We supply welding equipment to small fabrication shops and to builders of small welding cells. Our customers weld pipe flanges, hubs and short tubes by hand on the bench, and need a powered rotary table that turns and tilts the work under the torch.

1. Volume is 600 a year. Works cost should be no more than 550 US dollars, controls included.
2. The table is 315 mm across, with a clear 65 mm hole right through for pipe and purge hose.
3. It carries 30 kg with the table level and 20 kg at any steeper angle, chuck included. The centre of gravity may lie 100 mm off centre and 75 mm out from the table's face.
4. It turns endlessly both ways, adjustable from 0.5 to 5 rpm.
5. It tilts from level to upright. One person sets the angle with no more than 100 N of hand force, and the loaded table stays at that angle with the power off.
6. It takes our three-jaw chucks, which have three M8 screws at 120 degrees on circles from 132 to 228 mm.
7. Welding current of up to 300 A returns through the table without harming the machine.
8. The operator runs it by foot or for a preset time, and it switches the welder on and off with the rotation. A timed run must not restart by itself after a power cut.
9. Supply is 110 V single phase, 120 W at most.
10. It bolts to a welding bench. The level table is no more than 450 mm above the bench, and the machine is no more than 560 mm wide with its controls.
11. Two people must be able to lift it: 36 kg at most.
12. It works indoors among spatter and grinding dust. Wearing parts must be replaceable with ordinary hand tools.

# The design

## What the load asks of each axis

The table works hardest when its axis is level. 20 kg at 100 mm off centre asks 20 × 9.81 × 0.1 = 19.6 N m, or about 22 N m with friction and starting.

For the tilt I place the table's face 105 mm from the tilt axis. The load's centre is then at most √(180² + 100²) = 206 mm from that axis, which gives 40 N m. The plate adds 5.6 kg × 9.81 × 0.1 m = 5.5 N m, and the rest of the head an estimated 1 to 2 N m. I rate the tilt at 50 N m.

## Keeping the middle open

The 65 mm hole rules out a motor behind the table. A gearmotor therefore hangs beside the hollow spindle, parallel to it, and drives it through a spur pair. A folded cradle between two uprights carries everything that tilts.

| Choice | Taken | Alternative | Why it loses |
|---|---|---|---|
| Table drive | Offset gearmotor and spur pair | Motor in line with the spindle | Closes the 65 mm hole |
| Spindle bearings | 75 × 95 × 10 | 75 × 115 × 20 | Radius 57.5 mm; the gearhead begins 55 mm from the axis |
| Tilt | Handwheel and worm | Second gearmotor | Another motor and drive against the cost aim |
| Tilt lock | Self-locking worm | Friction clamp alone | Released under 47 N m, the load drops |
| Uprights | 4 mm sheet with 20 mm flanges | 10 mm flat plate | Similar sideways stiffness, nearly 2 kg more each |
| Control box | Edge-on, 102 mm wide | Turned crosswise, 235 mm wide | Machine would be over 620 mm wide |

The tilt axis is 304 mm above the bench. The level table is then at 409 mm, and the motor hangs 149 mm clear of the bench.

## Turning the table

The gearhead is good for 8 N m, so it can't turn the load directly. Gears of 62 and 18 teeth, module 2, multiply that by 3.44 to 27.6 N m, or about 26 N m after losses. With the 100:1 gearhead the whole ratio is 344, and 1,800 rpm becomes 5.2 rpm. The controller limits the armature to 0.3 A to protect the gearhead.

At 26 N m the teeth carry 26 / 0.062 / cos 20° = 446 N. The gearhead's shaft bears only 200 N, so the pinion's tip runs in a bearing of its own, in a dowelled bridge. That leaves an estimated 190 N at most on the gearhead, too near its 200 N to count as shown: the shaft's bending and the bridge's alignment must be worked out.

The spindle's two bearings are 50 mm apart. With the table upright, payload, plate and gear teeth put about 1,400 N on the front one, about a tenth of its static rating.

## Tilting by hand, and staying there

A single-start worm of 28 mm pitch diameter drives a half wheel cut to a 72-tooth pitch, so 90 degrees takes 18 turns. The lead angle is 4.1 degrees, and the worm holds as long as friction stays above about 0.07.

At 50 N m the worm's thrust is 50 / 0.0722 = 693 N. With friction of 0.1, worm and thrust collar together need 2.5 N m, or 45 N at the handle's 55 mm radius. A peg in an arc slot ends the travel both ways. It must survive 150 N on the handle with the load pushing the same way, about 3.8 kN.

## Welding current past the bearings

Current through the balls would pit them. A copper-graphite brush presses on the back of the plate and stands on an insulator. One edge is bevelled, so it rubs from radius 126 to 156 mm. The chuck slots end at 120 mm, and an M8 washer on the 228 mm circle reaches 122 mm. The gear guard stops 15 mm behind the plate, which leaves room for the chuck's nuts.

## Materials and processes at 600 a year

Castings would need patterns and still need machining. Sheet, tube and bar need only jigs, which serves the cost aim.

| Pieces | Material | Process | What it asks of the shape |
|---|---|---|---|
| Feet | S235 tube | Sawn, welded | Straight mitres |
| Uprights, cradle, end plates | S235, 4 to 6 mm | Laser, folded where needed, welded | Bend reliefs; precise seats cut afterwards |
| Bearing housing | S355 | Turned | Stock left in the bore, finished after welding |
| Spindle, trunnions | C45 | Turned, drilled | Diameters stepped from the ends |
| Gears, sector, worm | C45 | Hobbed; worm cut on the lathe | Run-out for the tools; pinion, sector and worm hardened |
| Faceplate | S235, 10 mm | Laser, turned, milled | Flat on both sides |
| Tilt stop | C45 | Milled | Peg and bar in one piece |
| Bushes | Phosphor bronze | Turned | Flanges take the thrust |
| Pinion bridge | Aluminium 6061-T6 | Milled | Seat and dowel holes in one set-up |
| Guard, rear cover, box | DC01, 1.2 and 1.5 mm | Laser or punch, folded or rolled | Constant thickness |
| Brush insulator | Phenolic laminate | Routed | Flat |

Gearmotor, bearings, handwheel, brush and holder, timer, relay, switches and pedal are bought.

## Controls and leads

One relay enables the controller, connects the motor and triggers the welder. The pedal pulls it in. In automatic mode the green button does, and the relay then holds itself until the timer ends the run. A power cut drops it. With the relay out, the motor lies on a brake resistor.

The motor's lead has a loop on the bench as slack for the whole tilt. The welder, motor and pedal sockets have two, four and three poles, so no plug fits another socket. Four leads join the brush to one M10 lug.

## Building and servicing it

The left side frame comes first, then the tie rods and the equipped box. The finished head goes in from the right, and the right side frame closes over it. The worm is then brought into mesh, with its end play shimmed to 0.05 mm, and its blocks are dowelled and screwed.

Four screws free the faceplate, and the brush then draws out forwards. A 6 mm hole in the guard takes grease for the gears.

## Check against the brief

1. **Volume and cost:** volume met with jigs only. Cost is not costed; hand tilt, a stock gearmotor and sheet steel serve it. A priced parts list must show it before release.
2. **Table and hole:** met, 315 and 65 mm.
3. **Load:** torques met, 22 of 26 N m at the table and about 47 of 50 N m at the tilt. The tilt teeth's contact pressure is to be worked out, and their wear tested.
4. **Speed:** 5.2 rpm at the motor's rated speed. Both ends of the range are to be tested under load; at 0.5 rpm the motor turns at only 172 rpm. The table has no stop and a switch reverses it, so endless turning both ways is met.
5. **Tilt:** 0 to 90 degrees met; about 45 N at the handle. Holding under vibration is to be tested, and near level the load can still shift the table by the play named below. That misses the target, so before release the tilt must get a hand clamp, tried under full load, that takes up the play while the worm stays engaged. Its place and its lever are still to be worked out, for at most 100 N of hand force. It must grip with more than 30 × 9.81 × 0.1 = 29.4 N m, which 30 kg puts on the level table first one way and then the other as it turns. The model doesn't have this clamp. It adds to the cost.
6. **Chucks:** met, 132 to 228 mm.
7. **300 A:** not shown for long welds. The brush's 7 cm² face carries 43 A/cm², about twice what copper-graphite usually bears continuously. A second brush must be added, or the buyer asked for the longest weld; the heating is then to be tested.
8. **Operation and restart:** provided by the circuit, to be tested on each machine.
9. **Supply:** met; the armature takes at most 0.3 A × 100 V = 30 W, the timer 2 W and the lamp 0.3 W. That leaves about 88 W of the 120 W for the relay's coil and the controller's losses.
10. **Size:** met, 409 of 450 mm high and about 500 of 560 mm wide, handle included. Four 10 mm holes in the feet take the bench bolts.
11. **Mass:** estimated at 32 kg, above my own 28 kg aim but inside the 36 kg limit; to be weighed with the missing parts added.
12. **Surroundings:** gears and spindle bearings are covered. The brush can be changed with hand tools. The bronze bushes and the pinion's bearing would need a press if sold alone, so the parts list must offer spare bushes already pressed into their housings and worm blocks, and a spare pinion with its bearing on; that makes the spares dearer. Hand tools remove them all: two M8 screws and a dowel hold each worm block, a set screw and key the pinion, and four M5 screws each trunnion housing. Those four sit inside the upright, so the head must come out first. The lock nut and clamp ring free the spindle's bearings, whose fits must still be set to slide. The tilt worm is open and needs a cover, which the model lacks; its life in dust is then to be tested. The control box's louvres let grinding dust in to live parts, so they must be filtered or closed.

These weak spots stay open:
- The sector is hobbed straight across, so the worm touches it at points. If the sum in point 3 finds it overloaded, it must be throated.
- About 0.25 degrees of tilt play is expected, and an off-centre load can cross it near level; point 5 says what must stop that.
- The table has no holding brake. An off-centre load can creep at an estimated 0.1 rpm when stopped. A brake must be added, unless the buyer, still to be asked, allows the creep.

design.py (build123d, millimetres) builds the pieces and their assembly, and ends with product, the parts list, where each made piece names the folder of its shop programs. Its other words: bodies: what moves as one, the first standing still; joins: how the copies of a body hold; joints: a tree, each at 0 in the pose drawn; holds_by: the pair that keeps a setting, or hand, or load; stops: copies that meet at the end of a range; couples: gears, screws, belts and cables; cables: drawn only; order: each copy with the way it comes from, and how far; show: about six seconds of the product at work; carries: the load of its use; yearly: how many are made in a year; spec: the ratings, loads, sizes and flows of such a product; drives: what moves each axis; tools: tool points with their payload; unit: two parts of one bought reducer or screw; tolerances: datums, sizes and fits that matter, by piece. Part 1 of 3:

FILE: design.py
"""Benchtop welding positioner, 30 kg class: 315 mm faceplate, 65 mm bore, 0.5 to 5 rpm, 0 to 90 degrees of tilt."""
from math import acos, atan, cos, degrees, hypot, pi, radians, sin, tan

from build123d import *


# ---------------------------------------------------------------- sizes
# Threads: pitch, clearance hole, socket head (diameter, key), washer (bore, outside, thickness)
PITCH = {3: 0.5, 4: 0.7, 5: 0.8, 6: 1.0, 8: 1.25}
CLEAR = {3: 3.4, 4: 4.5, 5: 5.5, 6: 6.6, 8: 9.0}
SOCKET_HEAD = {3: (5.5, 2.5), 4: (7, 3), 5: (8.5, 4), 6: (10, 5), 8: (13, 6)}
COUNTERBORE, COUNTERSINK = {5: 9.5, 6: 11}, {4: 9}
WASHER = {4: (4.3, 9, 0.8), 5: (5.3, 10, 1), 6: (6.4, 12, 1.6), 8: (8.4, 16, 1.6)}
SERRATED = {4: (4.3, 8, 0.5), 6: (6.4, 11, 0.7)}  # DIN 6798 A: they lock, and bite through the coat to earth cover and frame


def polar(r, angle, centre=(0, 0)):
    return (centre[0] + r * cos(radians(angle)), centre[1] + r * sin(radians(angle)))


def ring_of(pcd, count, start=0):
    return [polar(pcd / 2, start + 360 * k / count) for k in range(count)]


# Frame. The tilt axis runs along x through y = 0.
PIVOT_Z, GAP = 304, 316
FOOT, FOOT_WALL, FOOT_R, FOOT_MITRE = 40, 3, 4.5, 40
FOOT_FRONT, FOOT_L, FOOT_SLOPE = -190, 344, FOOT * tan(radians(FOOT_MITRE))
BENCH_HOLE, BENCH_INSET = 10, 17
PAD_L, PAD_W, PAD_T, PAD_SETBACK = 56, 34, 4, 1
FOOT_TOP = PAD_T + FOOT
# Uprights, drawn about the tilt axis: x to the rear, y up
SIDE_T, SIDE_R, SIDE_FLANGE, FLANGE_CORNER = 4, 4, 20, 10
SIDE_FRONT, SIDE_REAR, SIDE_LEAN, NOSE_R = -48, 112, 4, 47
SIDE_BASE, FRONT_FLANGE_TOP, RELIEF = FOOT_TOP - PIVOT_Z, -24, 4
FOOT_X = GAP / 2 + SIDE_FLANGE / 2
ROD_D, ROD_TAP = 16, 20
ROD_AT = [(y, 69 - PIVOT_Z) for y in (-14, 84)]
STANDOFF_D, STANDOFF_L, STANDOFF_TAP = 14, 36, 13
STANDOFF_AT = [(-21, -52), (-21, -186), (76, -186)]

# Trunnions and their housings
HOUSING_D, HOUSING_T, HOUSING_SPIGOT, HOUSING_PLAY = 75, 8, 40, 0.4
HOUSING_SCREWS, OIL_HOLE = ring_of(54, 4, 45), 3
JOURNAL, BUSH_D, BUSH_FLANGE, BUSH_FLANGE_T = 25, 30, 36, 2
RUN_FIT, PRESS_FIT, PILOT_FIT, END_PLAY = 0.08, 0.04, 0.03, 0.2  # pressing closes a bush by 0.03, which leaves 0.05 to run
CAP_D, CAP_T = 62, 3
TRUNNION_D, TRUNNION_T, TRUNNION_NECK, TRUNNION_PILOT, TRUNNION_TAP = 60, 9, 32, 20, 16
TRUNNION_SCREWS, TRUNNION_SINK = ring_of(44, 4, 45), 5

# Head, drawn about the crossing of the two axes: z along the spindle toward the plate
CRADLE_LEFT, CRADLE_RIGHT, CRADLE_W = -142, 120, 140
CRADLE_FACE, CRADLE_EDGE, CRADLE_T, CRADLE_R = 40, -15, 5, 5
CRADLE_UNDER = CRADLE_FACE - CRADLE_T
END_T, END_BOTTOM, END_BOTTOM_W = 6, -35, 90
TORCH_HOLES = [(x, z) for x in (-24, 84) for z in (21, -5)]
SPARE_HOLES = [(x, z) for x in (-60, 60) for z in (24, -4)]
COVER_T, COVER_LEFT, COVER_RIGHT, COVER_HOLE, COVER_NOTCH, COVER_SEAM = 1.5, -130, 110, 80, 84, 0.3
PILLAR_L, PILLAR_AT = 70, [(x, y) for x in (72, -46) for y in (-46, 46)]
COVER_FLOOR = CRADLE_UNDER - PILLAR_L

PLATE_D, PLATE_T, PLATE_FACE, BORE = 315, 10, 105, 65
PLATE_BACK = PLATE_FACE - PLATE_T
SLOTS, SLOT_W, SLOT_FROM, SLOT_TO, TABLE_ANGLE = 3, 12, 60, 120, 102
GROOVES, GROOVE_DEPTH = (100, 180, 260), 0.5
PLATE_PCD, SCREW_SINK, PLATE_TAP = 95, 6.5, 15
PLATE_SCREWS, GEAR_SCREWS = ring_of(PLATE_PCD, 4), ring_of(PLATE_PCD, 4, 45)

# Spindle and its two 6815-2RS bearings (ISO 15: 75 x 95 x 10)
BEARING_BORE, BEARING_D, BEARING_W, INNER_RING, OUTER_RING = 75, 95, 10, 81, 90
BOSS_TOP, BEARING_SPAN, BOSS_D, BARREL_D, LIP_T = 49, 50, 114, 107.8, 3
BEARING_NIP = 0.5  # the outer rings stand proud of the boss, so the ring clamps them even if each is 0.15 narrow
BEARING_TOP = BOSS_TOP + BEARING_NIP
FRONT_BEARING = BEARING_TOP - BEARING_W
REAR_BEARING = FRONT_BEARING - BEARING_SPAN
SPACER_L = BEARING_SPAN - BEARING_W
RING_D, RING_T, RING_SCREWS, RING_TAP = 116, 4, ring_of(105, 4, 45), 6.6
FLANGE_D, GEAR_SEAT, PLATE_PILOT, PLATE_PILOT_H, PLATE_FIT = 112, 80, 75, 3, 0.1
NUT_THREAD, NUT_PITCH, NUT_D, NUT_H, NUT_NOSE = 74, 1.5, 92, 14, 4
NUT_NOTCH_W, NUT_NOTCH_DEPTH, NUT_NOTCH_R, NUT_NOTCHES = 8, 3, 2.5, 4
SPINDLE_END = REAR_BEARING - NUT_H
NUT_SCREW_Z = SPINDLE_END + (NUT_H - NUT_NOSE) / 2

# Final spur pair
MODULE, PRESSURE_ANGLE, GEAR_TEETH, PINION_TEETH, BACKLASH = 2, 20, 62, 18, 0.08
GEAR_Z, GEAR_W, PINION_W, PINION_HUB_D, PINION_HUB_L = 54.5, 14, 15, 26, 10
GEAR_TOP = GEAR_Z + GEAR_W
PINION_Z = GEAR_TOP - PINION_W - PINION_HUB_L
CENTRES, PINION_WAY = MODULE * (GEAR_TEETH + PINION_TEETH) / 2, 180
PINION_AT = (-CENTRES, 0)
# The pinion's tip runs in a 6804 bearing (ISO 15: 20 x 32 x 7) in a bridge: of 446 N on the teeth, under 190 N reach the gearhead, which bears 200
TIP_BORE, TIP_D, TIP_W, TIP_INNER_RING, TIP_OUTER_RING, TIP_SHOULDER = 20, 32, 7, 23.8, 29, 23
TIP_JOURNAL = TIP_BORE + 0.012  # ground to m5; the outer ring floats in H7
BRIDGE_R, BRIDGE_ROOM, BRIDGE_BACK, BRIDGE_NOSE, BRIDGE_NOSE_W, BRIDGE_PCD = 35, 44, 7, 21, 24, 57
BRIDGE_GAP, BRIDGE_LIP, BRIDGE_SINK = 1, 1, 7
BRIDGE_DECK = GEAR_TOP + BRIDGE_GAP - CRADLE_FACE
BRIDGE_H = BRIDGE_DECK + TIP_W + BRIDGE_LIP
BRIDGE_SCREWS, BRIDGE_DOWELS = ([polar(BRIDGE_PCD / 2, s * angle) for s in (-1, 1)] for angle in (90, 45))
BRIDGE_TAPS, BRIDGE_PINS = ([(PINION_AT[0] - x, y) for x, y in at] for at in (BRIDGE_SCREWS, BRIDGE_DOWELS))

# Gearmotor F4D80-110GN-18S with a 4GN100K gearhead: 80 square, four 5.5 holes on a 94 circle, shaft 10 x 32, key 4 x 4
GEARHEAD, GEARHEAD_L, GEARHEAD_RATIO, GEARHEAD_PILOT, SHAFT_OFFSET = 80, 44, 100, 34, 15
MOTOR_SHAFT, MOTOR_SHAFT_L, PINION_KEY, PINION_KEY_L = 10, 32, 4, 20
MOTOR_AT = (PINION_AT[0] - SHAFT_OFFSET, PINION_AT[1])
GEARHEAD_HOLES = ring_of(94, 4, 45)
GEARHEAD_SCREWS = [(MOTOR_AT[0] + x, MOTOR_AT[1] + y) for x, y in GEARHEAD_HOLES]
MOTOR_D, MOTOR_FLANGE_T, MOTOR_L, MOTOR_CAP_L = 78, 9, 146, 33
MOTOR_END = -GEARHEAD_L - MOTOR_L
BRUSH_PLUG_WAY, GLAND_WAY, CAP_FITTINGS_Z, CAP_NOTCH = 25, 245, MOTOR_END + 15, 6
CAP_SCREWS = ring_of(MOTOR_D - 8, 2, BRUSH_PLUG_WAY + 90)

# Gear guard: it leaves 15 behind the plate, for an M8 or M10 nut with its washer and bolt end
GUARD_R, GUARD_SMALL_R, GUARD_H, GUARD_T, GUARD_HOLE = 70, 38, 40, 1.5, 116
GREASE_HOLE, GREASE_AT = 6, (8, 26)  # along the upper flat from the large bend, and up from the cradle
TAB_L, TAB_W, TAB_T, TAB_HOLE = 19, 18, 3, 10
# Each tab: the middle of its root, and the way that it points
TABS = [((GUARD_R, 0), 0), (polar(GUARD_SMALL_R, PINION_WAY, PINION_AT), PINION_WAY)]
TAB_SCREWS = [polar(TAB_HOLE, way, root) for root, way in TABS]

# Tilt worm: single start, right hand; the lead angle of 4.1 degrees locks it. Both flanks are hardened and run in EP 2 grease
SECTOR_TEETH, SECTOR_W, SECTOR_CHORD, SECTOR_BORE, WORM_PITCH_D, WORM_BACKLASH = 72, 22, 4, TRUNNION_D + 1, 28, 0.08
LEAD_ANGLE = round(degrees(atan(MODULE / WORM_PITCH_D)), 1)
SECTOR_PITCH_D = SECTOR_TEETH * MODULE / cos(radians(LEAD_ANGLE))
SECTOR_D, WORM_LEAD = SECTOR_PITCH_D + 2 * MODULE, pi * SECTOR_PITCH_D / SECTOR_TEETH
SECTOR_SCREWS, SECTOR_SINK = [polar(48, a) for a in (-72, 72)], 8
SECTOR_DOWELS, DOWEL_D, DOWEL_L = [polar(40, a) for a in (-50, 50)], 6, 16
SHORT_DOWEL_L, DOWEL_DEPTH, REAM_STOCK = 12, 9, 0.2  # for the worm's blocks and the pinion's bridge
# The stop bears 3.8 kN: 150 N on the handle, and the rated load. Its bar spreads that over the upright
TILT_RANGE, STOP_R, STOP_D, STOP_H, STOP_PLAY = 90, 55, 12, 24, 1
STOP_BAR_L, STOP_BAR_W, STOP_BAR_T, STOP_BAR_R, STOP_TAPS = 96, 24, 12, 4, [(-36, 0), (36, 0)]
STOP_AT = polar(STOP_R, -TILT_RANGE / 2)
STOP_SWEEP = TILT_RANGE / 2 - degrees(STOP_PLAY / 2 / STOP_R)
WORM_SLOPE, WORM_X = 20, CRADLE_RIGHT + SECTOR_W / 2
STOP_HOLES = [polar(along, WORM_SLOPE, STOP_AT) for along, _ in STOP_TAPS]
WORM_CENTRE = polar((SECTOR_PITCH_D + WORM_PITCH_D) / 2, WORM_SLOPE - 90)
WORM_D, WORM_ROOT, WORM_L, WORM_COLLAR = WORM_PITCH_D + 2 * MODULE, WORM_PITCH_D - 2.5 * MODULE, 44, 22.5
WORM_JOURNAL, WORM_BUSH_D, WORM_BUSH_FLANGE, WORM_BUSH_T = 18, 24, 30, 3
BLOCK_T, BLOCK_H, BLOCK_NOSE, BLOCK_CORNER, BLOCK_GAP, BLOCK_SCREWS, BLOCK_TAP = 20, 40, 18, 10, 76, 22, 12
BLOCK_REACH = GAP / 2 - WORM_X
# A dowel between its two screws places each block from the trunnion and takes the worm's thrust; the block lines up about it
BLOCK_DOWELS = [polar(along * (BLOCK_GAP + BLOCK_T) / 2, WORM_SLOPE, WORM_CENTRE) for along in (-1, 1)]
BLOCK_HOLES = [polar(across * BLOCK_SCREWS / 2, WORM_SLOPE + 90, dowel) for dowel in BLOCK_DOWELS for across in (-1, 1)]
SHIM_D, SHIM_T, WORM_END_PLAY = 25, 0.5, 0.05  # a DIN 988 shim at each collar, picked from 0.3 to 0.7 to leave this play
# Handwheel DIN 950, 125 with a 14 bore and a 5 x 5 key
WHEEL_D, WHEEL_BORE, WHEEL_Z, WHEEL_HUB_L, WHEEL_DISH, WHEEL_RIM = 125, 14, 104, 18, 28.5, 15
WHEEL_KEY, WHEEL_KEY_L, WHEEL_KEY_DEPTH, WHEEL_TAP, HANDLE_WAY = 5, 14, 3, 12, 180
WORM_END, WHEEL_KEY_Z = WHEEL_Z + WHEEL_HUB_L - 0.5, WHEEL_Z + 8.5

# Earth brush 25 x 32 x 60 on the upper side of the cradle
INSULATOR_X, INSULATOR_Z, INSULATOR_T = (-114, -42), (-13, 76), 6
INSULATOR_SCREWS = [(-53, z) for z in (21, -5)]
BRUSH_X, BRUSH_W, BRUSH_T, BRUSH_L, BRUSH_RISE = -90, 32, 25, 60, 26.5
# With its inner edge bevelled it rubs from radius 126 to 156, outside the slots and the washers of their bolts
BRUSH_BEVEL, BRUSH_BEVEL_L, BRUSH_SHOULDER, BRUSH_LEAD_D = 14, 35, 7, 6
HOLDER_SCREWS = [(BRUSH_X + dx, 61) for dx in (-10, 10)]
HOLDER_Z, HOLDER_L, SPRING_SEAT = 46, 30, -19
SPRING_D, SPRING_WIRE, SPRING_FREE, SPRING_COILS = 16, 1.4, 72, 8
SPRING_L = PLATE_BACK - BRUSH_L - SPRING_SEAT
BRUSH_Y = CRADLE_W / 2 + INSULATOR_T + BRUSH_RISE

# Control box, drawn from the lower front corner of its right wall: x to the rear, y up, z to the right
BOX_L, BOX_H, BOX_W, BOX_T, BOX_R = 235, 200, 102, 1.2, 1.2
BOX_X, BOX_Y, BOX_Z = -(GAP / 2 + SIDE_T + STANDOFF_L), -65, 77
BOX_LIP, BOX_TOP_LIP, CORNER_GAP, VISOR = 18, 20, 1, 13
FLOOR_LIP_L = 40
FLOOR_LIPS = (BOX_LIP + CORNER_GAP, BOX_L - BOX_LIP - CORNER_GAP - FLOOR_LIP_L)  # two short lips let the punch into the box
BOX_MOUNTS = [(x - BOX_Y, y + PIVOT_Z - BOX_Z) for x, y in STANDOFF_AT]
TOP_SCREWS = [(x, -11) for x in (28, BOX_L - 28)]
SIDE_SCREWS = [(10, 170), (BOX_L - 10, 170), (32, 10), (BOX_L - 32, 10)]
CLINCH_HOLE, CLINCH_BODY, COVER_SCREW_HOLE = {3: 4.2, 4: 5.4}, {3: (6.3, 1.5), 4: (7.9, 2)}, 5
LOUVRE_L, LOUVRE_W, LOUVRE_H = 50, 9, 4
LOUVRES = [(x, 46 + 17 * k) for x in (72, BOX_L - 72) for k in range(7)]
# Panels, seen from outside: across from the middle, and up from the floor of the box
COLUMN, UPPER_ROW, LOWER_ROW = 25.5, 166, 121
LAMP_AT, RESET_AT, POWER_AT = [(k * COLUMN, UPPER_ROW) for k in (-1, 0, 1)]
MODE_AT, LOCK_AT, DIRECTION_AT = [(k * COLUMN, LOWER_ROW) for k in (-1, 0, 1)]
KNOB_AT, TIMER_AT = (0, 85), (0, 43)
SWITCH_HOLE, POT_HOLE, TIMER_HOLE = 12.3, 9.3, 45.3  # timer cut-out: IEC 61554, 45 x 45
TICKS, TICK_FROM, TICK_TO, TICK_W, TICK_DEPTH, KNOB_SWEEP = 11, 13.5, 16.5, 0.3, 0.3, 300
# Rear panel and relay
FUSE_AT, INLET_AT, EARTH_AT, SPARE_AT, SPARE_HOLE = (0, 168), (20, 25), (-36, 13), (36, 140), 5
EARTH_SPOT = 14  # both faces are masked from the coat round the earth screw
WELDER_AT, MOTOR_SOCKET_AT, PEDAL_SOCKET_AT = [(-25, z) for z in (92, 64, 36)]
# Each socket has its own number of poles, so no plug fits another; those that can be live have shrouded contacts
SOCKET_POLES, SOCKET_PCD = (2, 4, 3), 7
SOCKET_HOLE, INLET_HOLE, INLET_SCREWS = 16.3, (27.5, 20), 40  # GX16 sockets; IEC 60320 C14 inlet
RELAY_AT, RELAY_HOLES = (152, -76), [(s * 29.5, s * 11) for s in (-1, 1)]  # PYF14A: 59 by 22
# Speed controller, drawn from the middle of its base: x to the front, y up, z away from the wall
CONTROL_AT, CONTROL_W, CONTROL_L, CONTROL_H, CONTROL_T = (157, 88), 92, 132, 44, 1.5
CONTROL_SPACER, BOARD_PILLAR, CONTROL_HOLES = 10, 6, [(x, y) for x in (-35, 35) for y in (-57, 57)]
BOARD_W, BOARD_L, BOARD_T, BOARD_HOLE = 82, 126, 1.6, 3.2
BOARD_Z = CONTROL_T + BOARD_PILLAR
TERMINAL_Y, TERMINAL_PITCH, POWER_PIN_1, ENABLE_PIN_1, KNOB_PIN_1 = 56, 5.08, -2, 9.5, 26
LID_T, LID_TOP, LID_FLAP, LID_LIP, LID_SCREW = 0.8, 38, 16, 12, (0, CONTROL_H - 7)

PEDAL_L, PEDAL_W, PEDAL_H, PEDAL_AT, PEDAL_WAY = 88, 68, 30, (-324, -59), 8
PEDAL_PIVOT, PEDAL_TRAVEL, PEDAL_PLUG_AT = (26, 19), 4, (-470, 96, 9.5)


# ---------------------------------------------------------------- turned outlines: (diameter, z, chamfer), outside first
def trunnion_outline(cradle_end):
    shoulder = GAP / 2 - BUSH_FLANGE_T - END_PLAY - abs(cradle_end)
    end = GAP / 2 + SIDE_T + HOUSING_T + END_PLAY - abs(cradle_end)
    pilot, journal = TRUNNION_PILOT - PILOT_FIT, JOURNAL - RUN_FIT
    return [(0, 1 - END_T), (pilot, 1 - END_T, 0.8), (pilot, 0), (TRUNNION_D, 0, 0.5), (TRUNNION_D, TRUNNION_T, 1), (TRUNNION_NECK, TRUNNION_T),
            (TRUNNION_NECK, shoulder, 0.5), (journal, shoulder), (journal, end, 1), (0, end)]


def bush_outline(bore, seat, flange, flange_t, length):
    return [(bore, -flange_t, 0.6), (flange, -flange_t, 0.3), (flange, 0), (seat + PRESS_FIT, 0), (seat + PRESS_FIT, length, 0.6), (bore, length, 0.5)]


def sleeve_outline(bore, outside, start, end, chamfer=0.5):
    return [(bore, start, chamfer * (bore > 0)), (outside, start, chamfer), (outside, end, chamfer), (bore, end, chamfer * (bore > 0))]


TRUNNION_HOUSING = [(BUSH_D, -SIDE_T, 0.8), (HOUSING_SPIGOT - PILOT_FIT, -SIDE_T, 0.5), (HOUSING_SPIGOT - PILOT_FIT, 0), (HOUSING_D, 0, 0.5), (HOUSING_D, HOUSING_T, 1),
                    (BUSH_D, HOUSING_T, 0.5)]
TRUNNION_BUSH = bush_outline(JOURNAL, BUSH_D, BUSH_FLANGE, BUSH_FLANGE_T, SIDE_T + HOUSING_T - 0.5)
WORM_BUSH = bush_outline(WORM_JOURNAL, WORM_BUSH_D, WORM_BUSH_FLANGE, WORM_BUSH_T, BLOCK_T)
TIE_ROD = sleeve_outline(0, ROD_D, 0, GAP)
STANDOFF = sleeve_outline(0, STANDOFF_D, 0, STANDOFF_L)
BEARING_HOUSING = [(OUTER_RING, REAR_BEARING - LIP_T, 0.5), (BARREL_D, REAR_BEARING - LIP_T, 1), (BARREL_D, CRADLE_FACE), (BOSS_D, CRADLE_FACE), (BOSS_D, BOSS_TOP, 0.5),
                   (BEARING_D, BOSS_TOP, 1), (BEARING_D, REAR_BEARING), (OUTER_RING, REAR_BEARING)]
OUTER_SPACER = sleeve_outline(OUTER_RING, BEARING_D - 0.2, 0, SPACER_L, 0.3)
INNER_SPACER = sleeve_outline(BEARING_BORE + 0.2, INNER_RING, 0, SPACER_L, 0.3)
THREAD_RELIEF = (NUT_THREAD - 2.4, REAR_BEARING - 3, REAR_BEARING + 1)
SPINDLE = [(BORE, SPINDLE_END, 0.5), (NUT_THREAD, SPINDLE_END, 1.2), (NUT_THREAD, THREAD_RELIEF[1]), THREAD_RELIEF[:2], THREAD_RELIEF[::2],
           (BEARING_BORE, THREAD_RELIEF[2], 0.5), (BEARING_BORE, BEARING_TOP), (GEAR_SEAT - PILOT_FIT, BEARING_TOP, 0.5), (GEAR_SEAT - PILOT_FIT, GEAR_TOP),
           (FLANGE_D, GEAR_TOP, 0.5), (FLANGE_D, PLATE_BACK, 0.5), (PLATE_PILOT - PLATE_FIT, PLATE_BACK), (PLATE_PILOT - PLATE_FIT, PLATE_BACK + PLATE_PILOT_H, 0.6),
           (BORE, PLATE_BACK + PLATE_PILOT_H, 0.3)]
LOCK_NUT = [(NUT_THREAD, SPINDLE_END), (NUT_D, SPINDLE_END, 0.5), (NUT_D, REAR_BEARING - NUT_NOSE, 0.5), (INNER_RING, REAR_BEARING - NUT_NOSE),
            (INNER_RING, REAR_BEARING, 0.3), (NUT_THREAD, REAR_BEARING)]
GEAR_BLANK = sleeve_outline(GEAR_SEAT, (GEAR_TEETH + 2) * MODULE, 0, GEAR_W, 0.6)
PINION_D, PINION_END = (PINION_TEETH + 2) * MODULE, PINION_W + BRIDGE_GAP + TIP_W
PINION_BLANK = [(MOTOR_SHAFT, -PINION_HUB_L, 0.5), (PINION_HUB_D, -PINION_HUB_L, 0.5), (PINION_HUB_D, 0), (PINION_D, 0, 0.6), (PINION_D, PINION_W, 0.6),
                (TIP_SHOULDER, PINION_W), (TIP_SHOULDER, PINION_W + BRIDGE_GAP), (TIP_JOURNAL, PINION_W + BRIDGE_GAP), (TIP_JOURNAL, PINION_END, 0.6), (MOTOR_SHAFT, PINION_END, 0.5)]
FACEPLATE = [(PLATE_PILOT, -PLATE_T, 0.6), (PLATE_D, -PLATE_T, 0.8), (PLATE_D, 0, 0.8), (BORE, 0, 0.5),
             (BORE, PLATE_PILOT_H + 0.3 - PLATE_T), (PLATE_PILOT, PLATE_PILOT_H + 0.3 - PLATE_T)]
WORM_THRUST, WORM_FRONT = BLOCK_GAP / 2 - WORM_BUSH_T - SHIM_T - WORM_END_PLAY / 2, -BLOCK_GAP / 2 - BLOCK_T
WORM_SHAFT = [(0, WORM_FRONT), (WORM_JOURNAL - RUN_FIT, WORM_FRONT, 1), (WORM_JOURNAL - RUN_FIT, -WORM_THRUST), (WORM_COLLAR, -WORM_THRUST, 0.3), (WORM_COLLAR, -WORM_L / 2),
              (WORM_D, -WORM_L / 2, 2.5), (WORM_D, WORM_L / 2, 2.5), (WORM_COLLAR, WORM_L / 2), (WORM_COLLAR, WORM_THRUST, 0.3), (WORM_JOURNAL - RUN_FIT, WORM_THRUST),
              (WORM_JOURNAL - RUN_FIT, WHEEL_Z, 0.6), (WHEEL_BORE - PILOT_FIT, WHEEL_Z), (WHEEL_BORE - PILOT_FIT, WORM_END, 0.6), (0, WORM_END)]


# ---------------------------------------------------------------- features that many pieces share
ON_TOP = (Align.CENTER, Align.CENTER, Align.MIN)


def corners(outline):
    """A turned outline as (radius, z) points, with its chamfers."""
    plain = [Vector(p[0] / 2, p[1]) for p in outline]
    points = []
    for k, (p, given) in enumerate(zip(plain, outline)):
        size = given[2] if len(given) > 2 else 0
        points += [p + (q - p).normalized() * size for q in (plain[k - 1], plain[(k + 1) % len(plain)])] if size else [p]
    return [(p.X, p.Y) for p in points]


def turned(outline, mode=Mode.ADD):
    with BuildSketch(Plane.XZ) as section:
        Polygon(*corners(outline), align=None)
    revolve(section.sketch, Axis.Z, mode=mode)


def disc(d, start, end, at=((0, 0),), plane=Plane.XY, mode=Mode.ADD):
    with BuildSketch(plane.offset(start)) as circles:
        with Locations(*at):
            Circle(d / 2)
    extrude(circles.sketch, end - start, dir=plane.z_dir, mode=mode)


def holes(d, start, end, at=((0, 0),), plane=Plane.XY):
    disc(d, start, end, at, plane, Mode.SUBTRACT)


def block(w, h, start, end, at=((0, 0),), r=0, plane=Plane.XY, mode=Mode.ADD):
    with BuildSketch(plane.offset(start)) as rectangles:
        with Locations(*at):
            RectangleRounded(w, h, r) if r else Rectangle(w, h)
    extrude(rectangles.sketch, end - start, dir=plane.z_dir, mode=mode)


def prism(points, start, end, plane=Plane.XY, mode=Mode.ADD):
    with BuildSketch(plane.offset(start)) as shape:
        Polygon(*points, align=None)
    extrude(shape.sketch, end - start, dir=plane.z_dir, mode=mode)


def hexagon(flats, start, end, mode=Mode.ADD):
    prism(ring_of(flats / cos(pi / 6), 6), start, end, mode=mode)


def drill_depth(size, thread):
    """How deep the tap drill's full diameter goes in a blind hole."""
    return thread + 3 * PITCH[size]


def tapped(size, thread, face, way, at=((0, 0),), plane=Plane.XY):
    """Blind tapped holes that start at face and run along way (+1 or -1)."""
    holes(size, face, face + way * thread, at, plane)
    holes(size - PITCH[size], face, face + way * drill_depth(size, thread), at, plane)


def dowel_holes(face, way, at, plane=Plane.XY):
    """Blind reamed holes that start at face and run along way (+1 or -1)."""
    holes(DOWEL_D, face, face + way * DOWEL_DEPTH, at, plane)
    holes(DOWEL_D - REAM_STOCK, face, face + way * (DOWEL_DEPTH + 1), at, plane)


def fold(start, end, out, up, t, r, leg):
    """A right-angle bend and its flange. start and end lie on the outer face where the bend begins; leg is the outside height."""
    start, end, out, up = Vector(start), Vector(end), Vector(out), Vector(up)
    with BuildSketch(Plane(start, out, out.cross(up))) as section:
        with BuildLine():
            TangentArc((0, 0), (r + t, r + t), tangent=(1, 0))
            Polyline((r + t, r + t), (r + t, leg), (r, leg), (r, r + t))
            TangentArc((r, r + t), (0, t), tangent=(0, -1))
            Line((0, t), (0, 0))
        make_face()
    return extrude(section.sketch, (end - start).length, dir=end - start)


def tooth_gap(teeth, pitch_d, backlash):
    """The space between two involute teeth, about the x axis."""
    pitch_r, alpha = pitch_d / 2, radians(PRESSURE_ANGLE)
    base, root, over = pitch_r * cos(alpha), pitch_r - 1.25 * MODULE, pitch_r + 1.2 * MODULE
    involute = lambda r: tan(a := acos(min(base / r, 1))) - a
    half = lambda r: degrees(pi / teeth / 2 + backlash / pitch_d + involute(r) - involute(pitch_r))
    foot = max(base, root + 0.5)
    radii = [foot + (over - foot) * k / 5 for k in range(6)]
    floor = half(foot) - degrees(0.4 / root)
    with BuildSketch() as gap:
        with BuildLine():
            for side in (-1, 1):
                Spline(*[polar(r, side * half(r)) for r in radii])
                Polyline(polar(root, side * floor), polar(root + 0.4, side * half(foot)), polar(foot, side * half(foot)))
            Line(polar(root, -floor), polar(root, floor))
            Line(polar(over, -half(over)), polar(over, half(over)))
        make_face()
    return gap.sketch


def spur_teeth(teeth, width):
    gap = tooth_gap(teeth, teeth * MODULE, BACKLASH)
    with BuildSketch() as gaps:
        with PolarLocations(0, teeth, 180 / teeth):
            add(gap)
    extrude(gaps.sketch, width, dir=(0, 0, 1), mode=Mode.SUBTRACT)


# ---------------------------------------------------------------- frame
def make_foot():
    """Square tube along y, mitred at both ends."""
    with BuildPart() as foot:
        block(FOOT, FOOT, -FOOT_L / 2, FOOT_L / 2, r=FOOT_R, plane=Plane.XZ)
        block(FOOT - 2 * FOOT_WALL, FOOT - 2 * FOOT_WALL, -FOOT_L / 2, FOOT_L / 2, r=FOOT_R - FOOT_WALL, plane=Plane.XZ, mode=Mode.SUBTRACT)
        side_view = [(-FOOT_L / 2, -FOOT / 2), (FOOT_L / 2, -FOOT / 2), (FOOT_L / 2 - FOOT_SLOPE, FOOT / 2), (FOOT_SLOPE - FOOT_L / 2, FOOT / 2)]
        prism(side_view, -FOOT, FOOT, Plane.YZ, Mode.INTERSECT)
        holes(BENCH_HOLE, -FOOT / 2, 0, [(0, s * (FOOT_L / 2 - BENCH_INSET)) for s in (-1, 1)])
    return foot.part


PAD_CENTRE = (0, PAD_L / 2 + PAD_SETBACK - BENCH_INSET)


def make_foot_pad():
    with BuildPart() as pad:
        block(PAD_W, PAD_L, 0, PAD_T, [PAD_CENTRE], r=2)
        holes(BENCH_HOLE, 0, PAD_T)
    return pad.part


# Where the two bends of an upright begin
FRONT_FOLD = SIDE_FRONT + SIDE_R + SIDE_T
REAR_FOLD = [(SIDE_REAR - SIDE_R - SIDE_T - (y - SIDE_BASE) * tan(radians(SIDE_LEAN)), y) for y in (SIDE_BASE, NOSE_R)]
# The right housing has a bored seat, and the left one has room to line up with it
SIDE_HOLES = [(CLEAR[5], HOUSING_SCREWS), (CLEAR[8], ROD_AT)]
LEFT_HOLES = SIDE_HOLES + [(HOUSING_SPIGOT + HOUSING_PLAY, [(0, 0)]), (CLEAR[6], STANDOFF_AT)]
RIGHT_HOLES = SIDE_HOLES + [(CLEAR[8], BLOCK_HOLES + STOP_HOLES)]


def upright_web():
    """The flat part of an upright: a round nose about the trunnion, and a relief above the front flange."""
    with BuildSketch() as web:
        Polygon((FRONT_FOLD, SIDE_BASE), *REAR_FOLD, (0, NOSE_R), (0, 0), (FRONT_FOLD, 0), align=None)
        Circle(NOSE_R)
        with Locations((FRONT_FOLD - RELIEF, FRONT_FLANGE_TOP - NOSE_R / 2)):
            Rectangle(2 * RELIEF, NOSE_R, mode=Mode.SUBTRACT)
        with Locations((FRONT_FOLD - RELIEF, FRONT_FLANGE_TOP + RELIEF / 2)):
            SlotOverall(4 * RELIEF, RELIEF, mode=Mode.SUBTRACT)
    return web.sketch


def upright(hole_sets, side):
    """The inner face lies on z = 0; the flanges turn outward, toward side."""
    outward = (0, 0, side)
    edges = [((FRONT_FOLD, SIDE_BASE), (FRONT_FOLD, FRONT_FLANGE_TOP), (-1, 0)), (*REAR_FOLD, polar(1, SIDE_LEAN))]
    with BuildPart() as plate:
        extrude(upright_web(), SIDE_T, dir=outward)
        for start, end, out in edges:
            fold(start, end, out, outward, SIDE_T, SIDE_R, SIDE_FLANGE)
            tip = Vector(end) + Vector(out) * (SIDE_R + SIDE_T / 2) + Vector(outward) * SIDE_FLANGE
            fillet(plate.edges().sort_by_distance(tip)[0], FLANGE_CORNER)
        for d, at in hole_sets:
            holes(d, 0, side * SIDE_T, at)
    return plate.part


def make_left_upright():
    return upright(LEFT_HOLES, -1)


def make_right_upright():
    return upright(RIGHT_HOLES + [(HOUSING_SPIGOT, [(0, 0)]), (DOWEL_D, BLOCK_DOWELS)], 1)


def make_tie_rod():
    with BuildPart() as rod:
        turned(TIE_ROD)
        tapped(8, ROD_TAP, 0, 1)
        tapped(8, ROD_TAP, GAP, -1)
    return rod.part


def make_box_standoff():
    with BuildPart() as standoff:
        turned(STANDOFF)
        tapped(6, STANDOFF_TAP, 0, 1)
        tapped(6, STANDOFF_TAP, STANDOFF_L, -1)
    return standoff.part


def make_trunnion_housing():
    with BuildPart() as housing:
        turned(TRUNNION_HOUSING)
        holes(5, 0, HOUSING_T, HOUSING_SCREWS)
        holes(OIL_HOLE, -HOUSING_D / 2, 0, [(0, HOUSING_T / 2)], Plane.YZ)
    return housing.part


def make_trunnion_bush():
    with BuildPart() as bush:
        turned(TRUNNION_BUSH)
        holes(OIL_HOLE, -BUSH_FLANGE / 2, 0, [(0, SIDE_T + HOUSING_T / 2)], Plane.YZ)
    return bush.part


def make_trunnion_cap():
    with BuildPart() as cap:
        disc(CAP_D, 0, CAP_T)
        holes(CLEAR[8], 0, CAP_T)
    return cap.part


# ---------------------------------------------------------------- tilt drive
def make_worm_sector():
    """Half a wheel round the trunnion's flange; the arc slot ends the tilt at 0 and 90 degrees."""
    lean = tan(radians(LEAD_ANGLE))  # the hob feeds across, so the teeth are helical and not throated
    gap = tooth_gap(SECTOR_TEETH, SECTOR_PITCH_D, WORM_BACKLASH / 2)
    with BuildPart() as cutter:
        extrude(gap.moved(Location((0, -lean * (SECTOR_W / 2 + 1), -1))), hypot(1, lean) * (SECTOR_W + 2), dir=(0, lean, 1))
    with BuildPart() as sector:
        with BuildSketch():
            Circle(SECTOR_D / 2)
            with Locations((SECTOR_CHORD, 0)):
                Rectangle(SECTOR_D, SECTOR_D, align=(Align.MAX, Align.CENTER), mode=Mode.SUBTRACT)
            Circle(SECTOR_BORE / 2, mode=Mode.SUBTRACT)
            SlotArc(Edge.make_circle(STOP_R, start_angle=-STOP_SWEEP, end_angle=STOP_SWEEP), STOP_D + STOP_PLAY, mode=Mode.SUBTRACT)
        extrude(amount=SECTOR_W)
        with PolarLocations(0, SECTOR_TEETH // 2, 180 / SECTOR_TEETH - 90, 180):
            add(cutter.part, mode=Mode.SUBTRACT)
        holes(CLEAR[6], 0, SECTOR_W, SECTOR_SCREWS)
        holes(COUNTERBORE[6], SECTOR_W - SECTOR_SINK, SECTOR_W, SECTOR_SCREWS)
        holes(DOWEL_D, 0, SECTOR_W, SECTOR_DOWELS)
    return sector.part


def worm_groove(d):
    """The width of the worm's groove at the diameter d."""
    return WORM_LEAD / 2 + WORM_BACKLASH + (d - WORM_PITCH_D) * tan(radians(PRESSURE_ANGLE))


def make_worm_shaft():
    """The worm's middle is at z = 0, where its groove faces -y."""
    flanks = [(d / 2, s * worm_groove(d) / 2) for d, s in ((WORM_ROOT, -1), (WORM_D + 0.6, -1), (WORM_D + 0.6, 1), (WORM_ROOT, 1))]
    with BuildPart() as turn:
        with BuildSketch(Plane.XZ):
            Polygon(*flanks, align=None)
        sweep(path=Edge.make_helix(WORM_LEAD, WORM_LEAD, WORM_PITCH_D / 2), is_frenet=True)
    with BuildPart() as shaft:
        turned(WORM_SHAFT)
        for k in range(-4, 4):
            add(turn.part.moved(Location((0, 0, k * WORM_LEAD), (0, 0, -90))), mode=Mode.SUBTRACT)
        with BuildSketch(Plane.YZ.offset(WHEEL_BORE / 2 - WHEEL_KEY_DEPTH)):
            with Locations((0, WHEEL_KEY_Z)):
                SlotOverall(WHEEL_KEY_L, WHEEL_KEY, rotation=90)
        extrude(amount=WHEEL_KEY, mode=Mode.SUBTRACT)
        tapped(5, WHEEL_TAP, WORM_END, -1)
    return shaft.part


BLOCK_OUTLINE = [(BLOCK_REACH, BLOCK_H / 2), (BLOCK_CORNER - BLOCK_NOSE, BLOCK_H / 2), (-BLOCK_NOSE, BLOCK_H / 2 - BLOCK_CORNER),
                 (-BLOCK_NOSE, BLOCK_CORNER - BLOCK_H / 2), (BLOCK_CORNER - BLOCK_NOSE, -BLOCK_H / 2), (BLOCK_REACH, -BLOCK_H / 2)]
BLOCK_TAPS = [(s * BLOCK_SCREWS / 2, BLOCK_T / 2) for s in (-1, 1)]


def make_worm_block():
    with BuildPart() as bearing:
        prism(BLOCK_OUTLINE, 0, BLOCK_T)
        turned([(0, 0), (WORM_BUSH_D + 1, 0), (WORM_BUSH_D, 0.5), (WORM_BUSH_D, BLOCK_T - 0.5), (WORM_BUSH_D + 1, BLOCK_T), (0, BLOCK_T)], Mode.SUBTRACT)
        tapped(8, BLOCK_TAP, BLOCK_REACH, -1, BLOCK_TAPS, Plane.YZ)
        dowel_holes(BLOCK_REACH, -1, [(0, BLOCK_T / 2)], Plane.YZ)
        holes(OIL_HOLE, 0, BLOCK_H / 2, [(0, BLOCK_T / 2)], Plane.XZ)
    return bearing.part


def make_worm_bush():
    with BuildPart() as bush:
        turned(WORM_BUSH)
        holes(OIL_HOLE, 0, WORM_BUSH_D, [(0, BLOCK_T / 2)], Plane.XZ)
    return bush.part


def make_tilt_stop():
    """A bar on the right upright, with a peg that runs in the sector's slot."""
    with BuildPart() as stop:
        block(STOP_BAR_L, STOP_BAR_W, 0, STOP_BAR_T, r=STOP_BAR_R)
        disc(STOP_D, STOP_BAR_T, STOP_H)
        holes(8, 0, STOP_BAR_T, STOP_TAPS)
    return stop.part


# ---------------------------------------------------------------- cradle
CHANNEL_X = (CRADLE_LEFT + END_T, CRADLE_RIGHT - END_T)
CHANNEL_FLAT = CRADLE_W / 2 - CRADLE_R - CRADLE_T
CHANNEL_HOLES = [(BARREL_D + 0.4, [(0, 0)]), (CLEAR[5], GEARHEAD_SCREWS)]
CHANNEL_TAPS = [(4, TAB_SCREWS), (5, PILLAR_AT + BRIDGE_TAPS)]


def make_cradle():
    """A channel; four M8 holes in its upper side take the optional torch stand, and four M6 screws fill the spare holes in its lower side."""
    left, right = CHANNEL_X
    with BuildPart() as channel:
        block(right - left, 2 * CHANNEL_FLAT, CRADLE_UNDER, CRADLE_FACE, [((left + right) / 2, 0)])
        for s in (-1, 1):
            fold((left, s * CHANNEL_FLAT, CRADLE_FACE), (right, s * CHANNEL_FLAT, CRADLE_FACE), (0, s, 0), (0, 0, -1), CRADLE_T, CRADLE_R, CRADLE_FACE - CRADLE_EDGE)
        for d, at in CHANNEL_HOLES + CHANNEL_TAPS + [(GEARHEAD_PILOT, [PINION_AT]), (DOWEL_D, BRIDGE_PINS)]:
            holes(d, CRADLE_UNDER, CRADLE_FACE, at)
        holes(8, -CRADLE_W / 2, 0, TORCH_HOLES, Plane.XZ)
        holes(6, 0, CRADLE_W / 2, SPARE_HOLES, Plane.XZ)
        holes(5, -CRADLE_W / 2, 0, INSULATOR_SCREWS, Plane.XZ)
    return channel.part


def end_outline():
    """An end plate of the cradle, drawn like the uprights: x to the rear, y up."""
    half = [(-CRADLE_FACE, CRADLE_W / 2), (-CRADLE_EDGE, CRADLE_W / 2), (-END_BOTTOM, END_BOTTOM_W / 2)]
    with BuildSketch() as outline:
        Polygon(*[(x, -y) for x, y in half], *half[::-1], align=None)
        fillet(outline.vertices().group_by(Axis.X)[0], CRADLE_R + CRADLE_T)
    return outline.sketch


def end_plate(hole_sets, outside):
    with BuildPart() as plate:
        extrude(end_outline(), END_T)
        for d, at in [(TRUNNION_PILOT, [(0, 0)]), (5, TRUNNION_SCREWS), *hole_sets]:
            holes(d, 0, END_T, at)
        turned([(0, outside), (TRUNNION_PILOT + 1.2, outside), (TRUNNION_PILOT, abs(outside - 0.6)), (0, abs(outside - 0.6))], Mode.SUBTRACT)
    return plate.part


def make_left_end_plate():
    return end_plate([], 0)


def make_right_end_plate():
    return end_plate([(6, SECTOR_SCREWS), (DOWEL_D, SECTOR_DOWELS)], END_T)


def trunnion(cradle_end):
    outline = trunnion_outline(cradle_end)
    with BuildPart() as pin:
        turned(outline)
        tapped(8, TRUNNION_TAP, outline[-1][1], -1)
        holes(CLEAR[5], 0, TRUNNION_T, TRUNNION_SCREWS)
        holes(COUNTERBORE[5], TRUNNION_T - TRUNNION_SINK, TRUNNION_T, TRUNNION_SCREWS)
    return pin.part


def make_left_trunnion():
    return trunnion(CRADLE_LEFT)


def make_right_trunnion():
    return trunnion(CRADLE_RIGHT)


def make_bearing_housing():
    with BuildPart() as housing:
        turned(BEARING_HOUSING)
        tapped(4, RING_TAP, BOSS_TOP, -1, RING_SCREWS)
    return housing.part


def make_bearing_ring():
    with BuildPart() as ring:
        disc(RING_D, 0, RING_T)
        holes(OUTER_RING, 0, RING_T)
        with Locations(*[(*at, RING_T) for at in RING_SCREWS]):
            CounterSinkHole(CLEAR[4] / 2, COUNTERSINK[4] / 2, counter_sink_angle=90)
    return ring.part


def make_outer_spacer():
    with BuildPart() as spacer:
        turned(OUTER_SPACER)
    return spacer.part


def bridge_outline():
    """About the pinion, with its nose toward the spindle on -x."""
    half = [(0, BRIDGE_R), (-BRIDGE_BACK, BRIDGE_R), (-BRIDGE_NOSE, BRIDGE_NOSE_W / 2)]
    with BuildSketch() as outline:
        with BuildLine():
            Polyline(*half, *[(x, -y) for x, y in half[::-1]])
            ThreePointArc((0, -BRIDGE_R), (BRIDGE_R, 0), (0, BRIDGE_R))
        make_face()
    return outline.sketch


def make_pinion_bridge():
    """A horseshoe that stands round the pinion, and a deck that holds its bearing."""
    seat = BRIDGE_DECK + TIP_W
    with BuildPart() as bridge:
        extrude(bridge_outline(), BRIDGE_H, dir=(0, 0, 1))
        with BuildSketch():
            with Locations((-BRIDGE_R / 2, 0)):
                SlotCenterToCenter(BRIDGE_R, BRIDGE_ROOM)
            with Locations((-BRIDGE_BACK, 0)):
                Rectangle(BRIDGE_R, 2 * BRIDGE_R, align=(Align.MAX, Align.CENTER))
        extrude(amount=BRIDGE_DECK, mode=Mode.SUBTRACT)
        turned([(0, BRIDGE_DECK), (TIP_D + 1, BRIDGE_DECK), (TIP_D, BRIDGE_DECK + 0.5), (TIP_D, seat), (0, seat)], Mode.SUBTRACT)
        holes(TIP_OUTER_RING, seat, BRIDGE_H)
        holes(CLEAR[5], 0, BRIDGE_H, BRIDGE_SCREWS)
        holes(COUNTERBORE[5], BRIDGE_H - BRIDGE_SINK, BRIDGE_H, BRIDGE_SCREWS)
        dowel_holes(0, 1, BRIDGE_DOWELS)
    return bridge.part


COVER_FLAT = CRADLE_W / 2 - 2 * COVER_T
COVER_LEG = CRADLE_EDGE - COVER_SEAM - COVER_FLOOR + COVER_T


def cover_floor():
    with BuildSketch() as floor:
        with Locations(((COVER_LEFT + COVER_RIGHT) / 2, 0)):
            Rectangle(COVER_RIGHT - COVER_LEFT, 2 * COVER_FLAT)
        with Locations((MOTOR_AT[0] - COVER_NOTCH / 2, MOTOR_AT[1])):
            SlotOverall(2 * COVER_NOTCH, COVER_NOTCH, mode=Mode.SUBTRACT)
        Circle(COVER_HOLE / 2, mode=Mode.SUBTRACT)
        with Locations(*PILLAR_AT):
            Circle(CLEAR[5] / 2, mode=Mode.SUBTRACT)
    return floor.sketch


def make_rear_cover():
    with BuildPart() as cover:
        extrude(cover_floor(), COVER_T)
        for s in (-1, 1):
            fold((COVER_LEFT, s * COVER_FLAT, 0), (COVER_RIGHT, s * COVER_FLAT, 0), (0, s, 0), (0, 0, 1), COVER_T, COVER_T, COVER_LEG)
    return cover.part


GUARD_ANGLE = degrees(acos((GUARD_R - GUARD_SMALL_R) / CENTRES))


def guard_outline(inset=0.0):
    """A pear shape round the spindle gear, with the pinion on the x axis."""
    big, small, pinion = GUARD_R - inset, GUARD_SMALL_R - inset, (CENTRES, 0)
    with BuildSketch() as pear:
        with BuildLine():
            ThreePointArc(polar(big, GUARD_ANGLE), (-big, 0), polar(big, -GUARD_ANGLE))
            ThreePointArc(polar(small, -GUARD_ANGLE, pinion), (CENTRES + small, 0), polar(small, GUARD_ANGLE, pinion))
            for a in (-GUARD_ANGLE, GUARD_ANGLE):
                Line(polar(big, a), polar(small, a, pinion))
        make_face()
    return pear.sketch


def make_guard_band():
    with BuildPart() as band:
        extrude(guard_outline(), GUARD_H - GUARD_T, dir=(0, 0, 1))
        extrude(guard_outline(GUARD_T), GUARD_H - GUARD_T, dir=(0, 0, 1), mode=Mode.SUBTRACT)
        upper_flat = Plane(polar(GUARD_R, -GUARD_ANGLE), polar(1, 90 - GUARD_ANGLE), polar(1, -GUARD_ANGLE))
        holes(GREASE_HOLE, -GUARD_T, 0, [GREASE_AT], upper_flat)
    return band.part


def make_guard_top():
    with BuildPart() as top:
        extrude(guard_outline(), GUARD_T, dir=(0, 0, 1))
        holes(GUARD_HOLE, 0, GUARD_T)
    return top.part


def make_guard_tab():
    with BuildPart() as tab:
        block(TAB_L, TAB_W, 0, TAB_T, [(TAB_L / 2, 0)])
        fillet(tab.edges().filter_by(Axis.Z).group_by(Axis.X)[-1], 2)
        holes(CLEAR[5], 0, TAB_T, [(TAB_HOLE, 0)])
    return tab.part


def make_brush_insulator():
    """Lies on the cradle's upper side: x across, y along the spindle."""
    (left, right), (back, front) = INSULATOR_X, INSULATOR_Z
    with BuildPart() as insulator:
        block(right - left, front - back, 0, INSULATOR_T, [((left + right) / 2, (back + front) / 2)], r=2)
        holes(CLEAR[5], 0, INSULATOR_T, INSULATOR_SCREWS + HOLDER_SCREWS)
    return insulator.part


def make_brush_spring():
    with BuildPart() as spring:
        disc(SPRING_D, 0, SPRING_L)
        holes(SPRING_D - 2 * SPRING_WIRE, 0, SPRING_L)
    return spring.part


# ---------------------------------------------------------------- table
def make_spindle():
    with BuildPart() as spindle:
        turned(SPINDLE)
        tapped(6, PLATE_TAP, PLATE_BACK, -1, PLATE_SCREWS)
        holes(CLEAR[6], GEAR_TOP, PLATE_BACK, GEAR_SCREWS)
        holes(COUNTERBORE[6], PLATE_BACK - SCREW_SINK, PLATE_BACK, GEAR_SCREWS)
    return spindle.part


def make_inner_spacer():
    with BuildPart() as spacer:
        turned(INNER_SPACER)
    return spacer.part

def make_lock_nut():
    """M74 x 1.5, with notches for a hook spanner and a locking screw."""
    with BuildPart() as nut:
        turned(LOCK_NUT)
        with BuildSketch(Plane.XY.offset(SPINDLE_END)):
            with PolarLocations(NUT_D / 2, NUT_NOTCHES, 45):
                RectangleRounded(2 * NUT_NOTCH_DEPTH, NUT_NOTCH_W, NUT_NOTCH_R)
        extrude(amount=NUT_H, mode=Mode.SUBTRACT)
        holes(5, 0, NUT_D / 2, [(0, NUT_SCREW_Z)], Plane.YZ)
    return nut.part


def make_spindle_gear():
    with BuildPart() as gear:
        turned(GEAR_BLANK)
        spur_teeth(GEAR_TEETH, GEAR_W)
        holes(6, 0, GEAR_W, GEAR_SCREWS)
    return gear.part


PINION_KEYWAY = MOTOR_SHAFT / 2 + 1.8  # DIN 6885


def make_pinion():
    with BuildPart() as pinion:
        turned(PINION_BLANK)
        spur_teeth(PINION_TEETH, PINION_W)
        block(PINION_KEYWAY, PINION_KEY, -PINION_HUB_L, PINION_END, [(PINION_KEYWAY / 2, 0)], mode=Mode.SUBTRACT)
        holes(4, 0, PINION_HUB_D / 2, [(0, -PINION_HUB_L / 2)], Plane.YZ)
    return pinion.part


def make_faceplate():
    """The face lies on z = 0. The slots take the M8 screws of the KD-125, 200 and 300 chucks."""
    with BuildPart() as plate:
        turned(FACEPLATE)
        for d in GROOVES:
            turned([(d - 2 * GROOVE_DEPTH, 0), (d, -GROOVE_DEPTH), (d + 2 * GROOVE_DEPTH, 0)], Mode.SUBTRACT)
        with BuildSketch():
            with PolarLocations((SLOT_FROM + SLOT_TO) / 2, SLOTS):
                SlotOverall(SLOT_TO - SLOT_FROM, SLOT_W)
        extrude(amount=-PLATE_T, mode=Mode.SUBTRACT)
        holes(CLEAR[6], -PLATE_T, 0, PLATE_SCREWS)
        holes(COUNTERBORE[6], -SCREW_SINK, 0, PLATE_SCREWS)
    return plate.part


# ---------------------------------------------------------------- control box
BOX_BEND = BOX_R + BOX_T
FRONT_PANEL = Plane((0, 0, -BOX_W / 2), (0, 0, 1), (-1, 0, 0))
REAR_PANEL = Plane((BOX_L, 0, -BOX_W / 2), (0, 0, -1), (1, 0, 0))
BOX_FLOOR, BOX_TOP = Plane.XZ, Plane((0, BOX_H, 0), (1, 0, 0), (0, -1, 0))
FRONT_HOLES = [(SWITCH_HOLE, [LAMP_AT, RESET_AT, POWER_AT, MODE_AT, LOCK_AT, DIRECTION_AT]), (POT_HOLE, [KNOB_AT])]
INLET_SCREW_AT = [(INLET_AT[0] + s * INLET_SCREWS / 2, INLET_AT[1]) for s in (-1, 1)]
REAR_HOLES = [(SWITCH_HOLE, [FUSE_AT]), (SOCKET_HOLE, [WELDER_AT, MOTOR_SOCKET_AT, PEDAL_SOCKET_AT]), (CLEAR[3], INLET_SCREW_AT), (CLINCH_HOLE[4], [EARTH_AT]),
              (SPARE_HOLE, [SPARE_AT])]
CONTROL_MOUNTS = [(CONTROL_AT[0] - x, CONTROL_AT[1] + y) for x, y in CONTROL_HOLES]
RELAY_SCREW_AT = [(RELAY_AT[0] + x, RELAY_AT[1] - y) for x, y in RELAY_HOLES]
TICK_ANGLES = [90 - KNOB_SWEEP / 2 + KNOB_SWEEP * k / (TICKS - 1) for k in range(TICKS)]


def make_control_box():
    """One blank: the right wall with the front, rear and floor folded from it, and lips for the cover."""
    b, far, high, deep = BOX_BEND, BOX_L - BOX_BEND, BOX_H - BOX_BEND, BOX_BEND - BOX_W
    left, down, up = (0, 0, -1), (0, -1, 0), (0, 1, 0)
    with BuildPart() as box:
        block(BOX_L - 2 * b, BOX_H - 2 * b, -BOX_T, 0, [(BOX_L / 2, BOX_H / 2)])
        for face, fold_at, s in ((0, b, -1), (BOX_L, far, 1)):
            fold((fold_at, b, 0), (fold_at, high, 0), (s, 0, 0), left, BOX_T, BOX_R, -deep)
            fold((face, b, deep), (face, high, deep), left, (-s, 0, 0), BOX_T, BOX_R, BOX_LIP)
            fold((face, high, -BOX_TOP_LIP - CORNER_GAP), (face, high, deep), up, (-s, 0, 0), BOX_T, BOX_R, BOX_LIP)
        fold((b, b, 0), (far, b, 0), down, left, BOX_T, BOX_R, -deep)
        for x in FLOOR_LIPS:
            fold((x, 0, deep), (x + FLOOR_LIP_L, 0, deep), left, up, BOX_T, BOX_R, BOX_LIP)
        fold((b, high, 0), (far, high, 0), up, left, BOX_T, BOX_R, BOX_TOP_LIP)
        holes(CLEAR[6], -BOX_T, 0, BOX_MOUNTS)
        holes(CLEAR[3], -BOX_T, 0, CONTROL_MOUNTS)
        holes(CLEAR[3], -BOX_T, 0, RELAY_SCREW_AT, BOX_FLOOR)
        holes(CLINCH_HOLE[4], 0, BOX_T, TOP_SCREWS, BOX_TOP)
        holes(CLINCH_HOLE[4], -BOX_W, BOX_T - BOX_W, SIDE_SCREWS)
        for panel, hole_sets in ((FRONT_PANEL, FRONT_HOLES), (REAR_PANEL, REAR_HOLES)):
            for d, at in hole_sets:
                holes(d, -BOX_T, 0, at, panel)
        block(TIMER_HOLE, TIMER_HOLE, -BOX_T, 0, [TIMER_AT], plane=FRONT_PANEL, mode=Mode.SUBTRACT)
        block(*INLET_HOLE, -BOX_T, 0, [INLET_AT], r=2, plane=REAR_PANEL, mode=Mode.SUBTRACT)
        with BuildSketch(FRONT_PANEL):
            with Locations(KNOB_AT):
                with PolarLocations((TICK_FROM + TICK_TO) / 2, TICKS, TICK_ANGLES[0], KNOB_SWEEP, endpoint=True):
                    Rectangle(TICK_TO - TICK_FROM, TICK_W)
        extrude(amount=-TICK_DEPTH, mode=Mode.SUBTRACT)
    return box.part


COVER_FOLD = BOX_H - BOX_R


def louvre(drop):
    """The hood of a louvre that opens toward -y and stands out toward -z; drop gives its underside."""
    mouth, root, h = LOUVRE_L / 2, LOUVRE_W / 2, LOUVRE_H
    points = [(-mouth, -root, drop), (mouth, -root, drop), (mouth, root, drop), (-mouth, root, drop), (h - mouth, -root, drop - h), (mouth - h, -root, drop - h)]
    sides = [(0, 1, 2, 3), (0, 1, 5, 4), (3, 2, 5, 4), (0, 3, 4), (1, 2, 5)]
    return Solid(Shell([Face(Wire.make_polygon([points[k] for k in side])) for side in sides])).fix()


def make_box_cover():
    """Left side and top, with a visor over the panel."""
    outer = -BOX_W - BOX_T
    with BuildPart() as cover:
        prism([(0, 0), (BOX_L, 0), (BOX_L, COVER_FOLD), (-VISOR, COVER_FOLD)], outer, -BOX_W)
        fold((-VISOR, COVER_FOLD, outer), (BOX_L, COVER_FOLD, outer), (0, 1, 0), (0, 0, 1), BOX_T, BOX_R, -outer)
        with Locations(*[(x, y, outer) for x, y in LOUVRES]):
            add(louvre(0))
            add(louvre(BOX_T), mode=Mode.SUBTRACT)
        holes(COVER_SCREW_HOLE, outer, -BOX_W, SIDE_SCREWS)
        holes(COVER_SCREW_HOLE, -BOX_T, 0, TOP_SCREWS, BOX_TOP)
    return cover.part


CONTROL_FLAT = CONTROL_W / 2 - 2 * CONTROL_T
LID_PLAY = 0.2
LID_FLAT = CONTROL_W / 2 + LID_PLAY - LID_T


def make_controller_base():
    with BuildPart() as base:
        block(2 * CONTROL_FLAT, CONTROL_L, 0, CONTROL_T)
        for s in (-1, 1):
            fold((s * CONTROL_FLAT, -CONTROL_L / 2, 0), (s * CONTROL_FLAT, CONTROL_L / 2, 0), (s, 0, 0), (0, 0, 1), CONTROL_T, CONTROL_T, CONTROL_H - LID_T)
        holes(CLEAR[3], 0, CONTROL_T, CONTROL_HOLES)
        holes(CLINCH_HOLE[3], -CONTROL_W / 2, CONTROL_W / 2, [LID_SCREW], Plane.YZ)
    return base.part


def make_controller_cover():
    top, low, down = CONTROL_H + LID_T, -CONTROL_L / 2, (0, 0, -1)
    with BuildPart() as lid:
        block(2 * LID_FLAT, LID_TOP - low, CONTROL_H, top, [(0, (LID_TOP + low) / 2)])
        for s in (-1, 1):
            fold((s * LID_FLAT, low, top), (s * LID_FLAT, LID_TOP, top), (s, 0, 0), down, LID_T, LID_T, LID_FLAP)
        fold((-CONTROL_FLAT, LID_TOP, top), (CONTROL_FLAT, LID_TOP, top), (0, 1, 0), down, LID_T, LID_T, LID_LIP)
        holes(CLEAR[3], -CONTROL_W, CONTROL_W, [LID_SCREW], Plane.YZ)
    return lid.part


def make_controller_board():
    with BuildPart() as board:
        block(BOARD_W, BOARD_L, 0, BOARD_T)
        holes(BOARD_HOLE, 0, BOARD_T, CONTROL_HOLES)
    return board.part


# ---------------------------------------------------------------- standard parts
def make_socket_screw(d, length):
    head, key = SOCKET_HEAD[d]
    with BuildPart() as screw:
        turned([(0, -length), (d, -length, 0.6), (d, 0), (head, 0), (head, d, d / 10), (0, d)])
        hexagon(key, 0.45 * d, d, Mode.SUBTRACT)
    return screw.part


def make_countersunk_screw(d, length):
    head, key = COUNTERSINK[d], 2.5
    with BuildPart() as screw:
        turned([(0, -length), (d, -length, 0.4), (d, (d - head) / 2), (head, 0), (0, 0)])
        hexagon(key, -1.5, 0, Mode.SUBTRACT)
    return screw.part
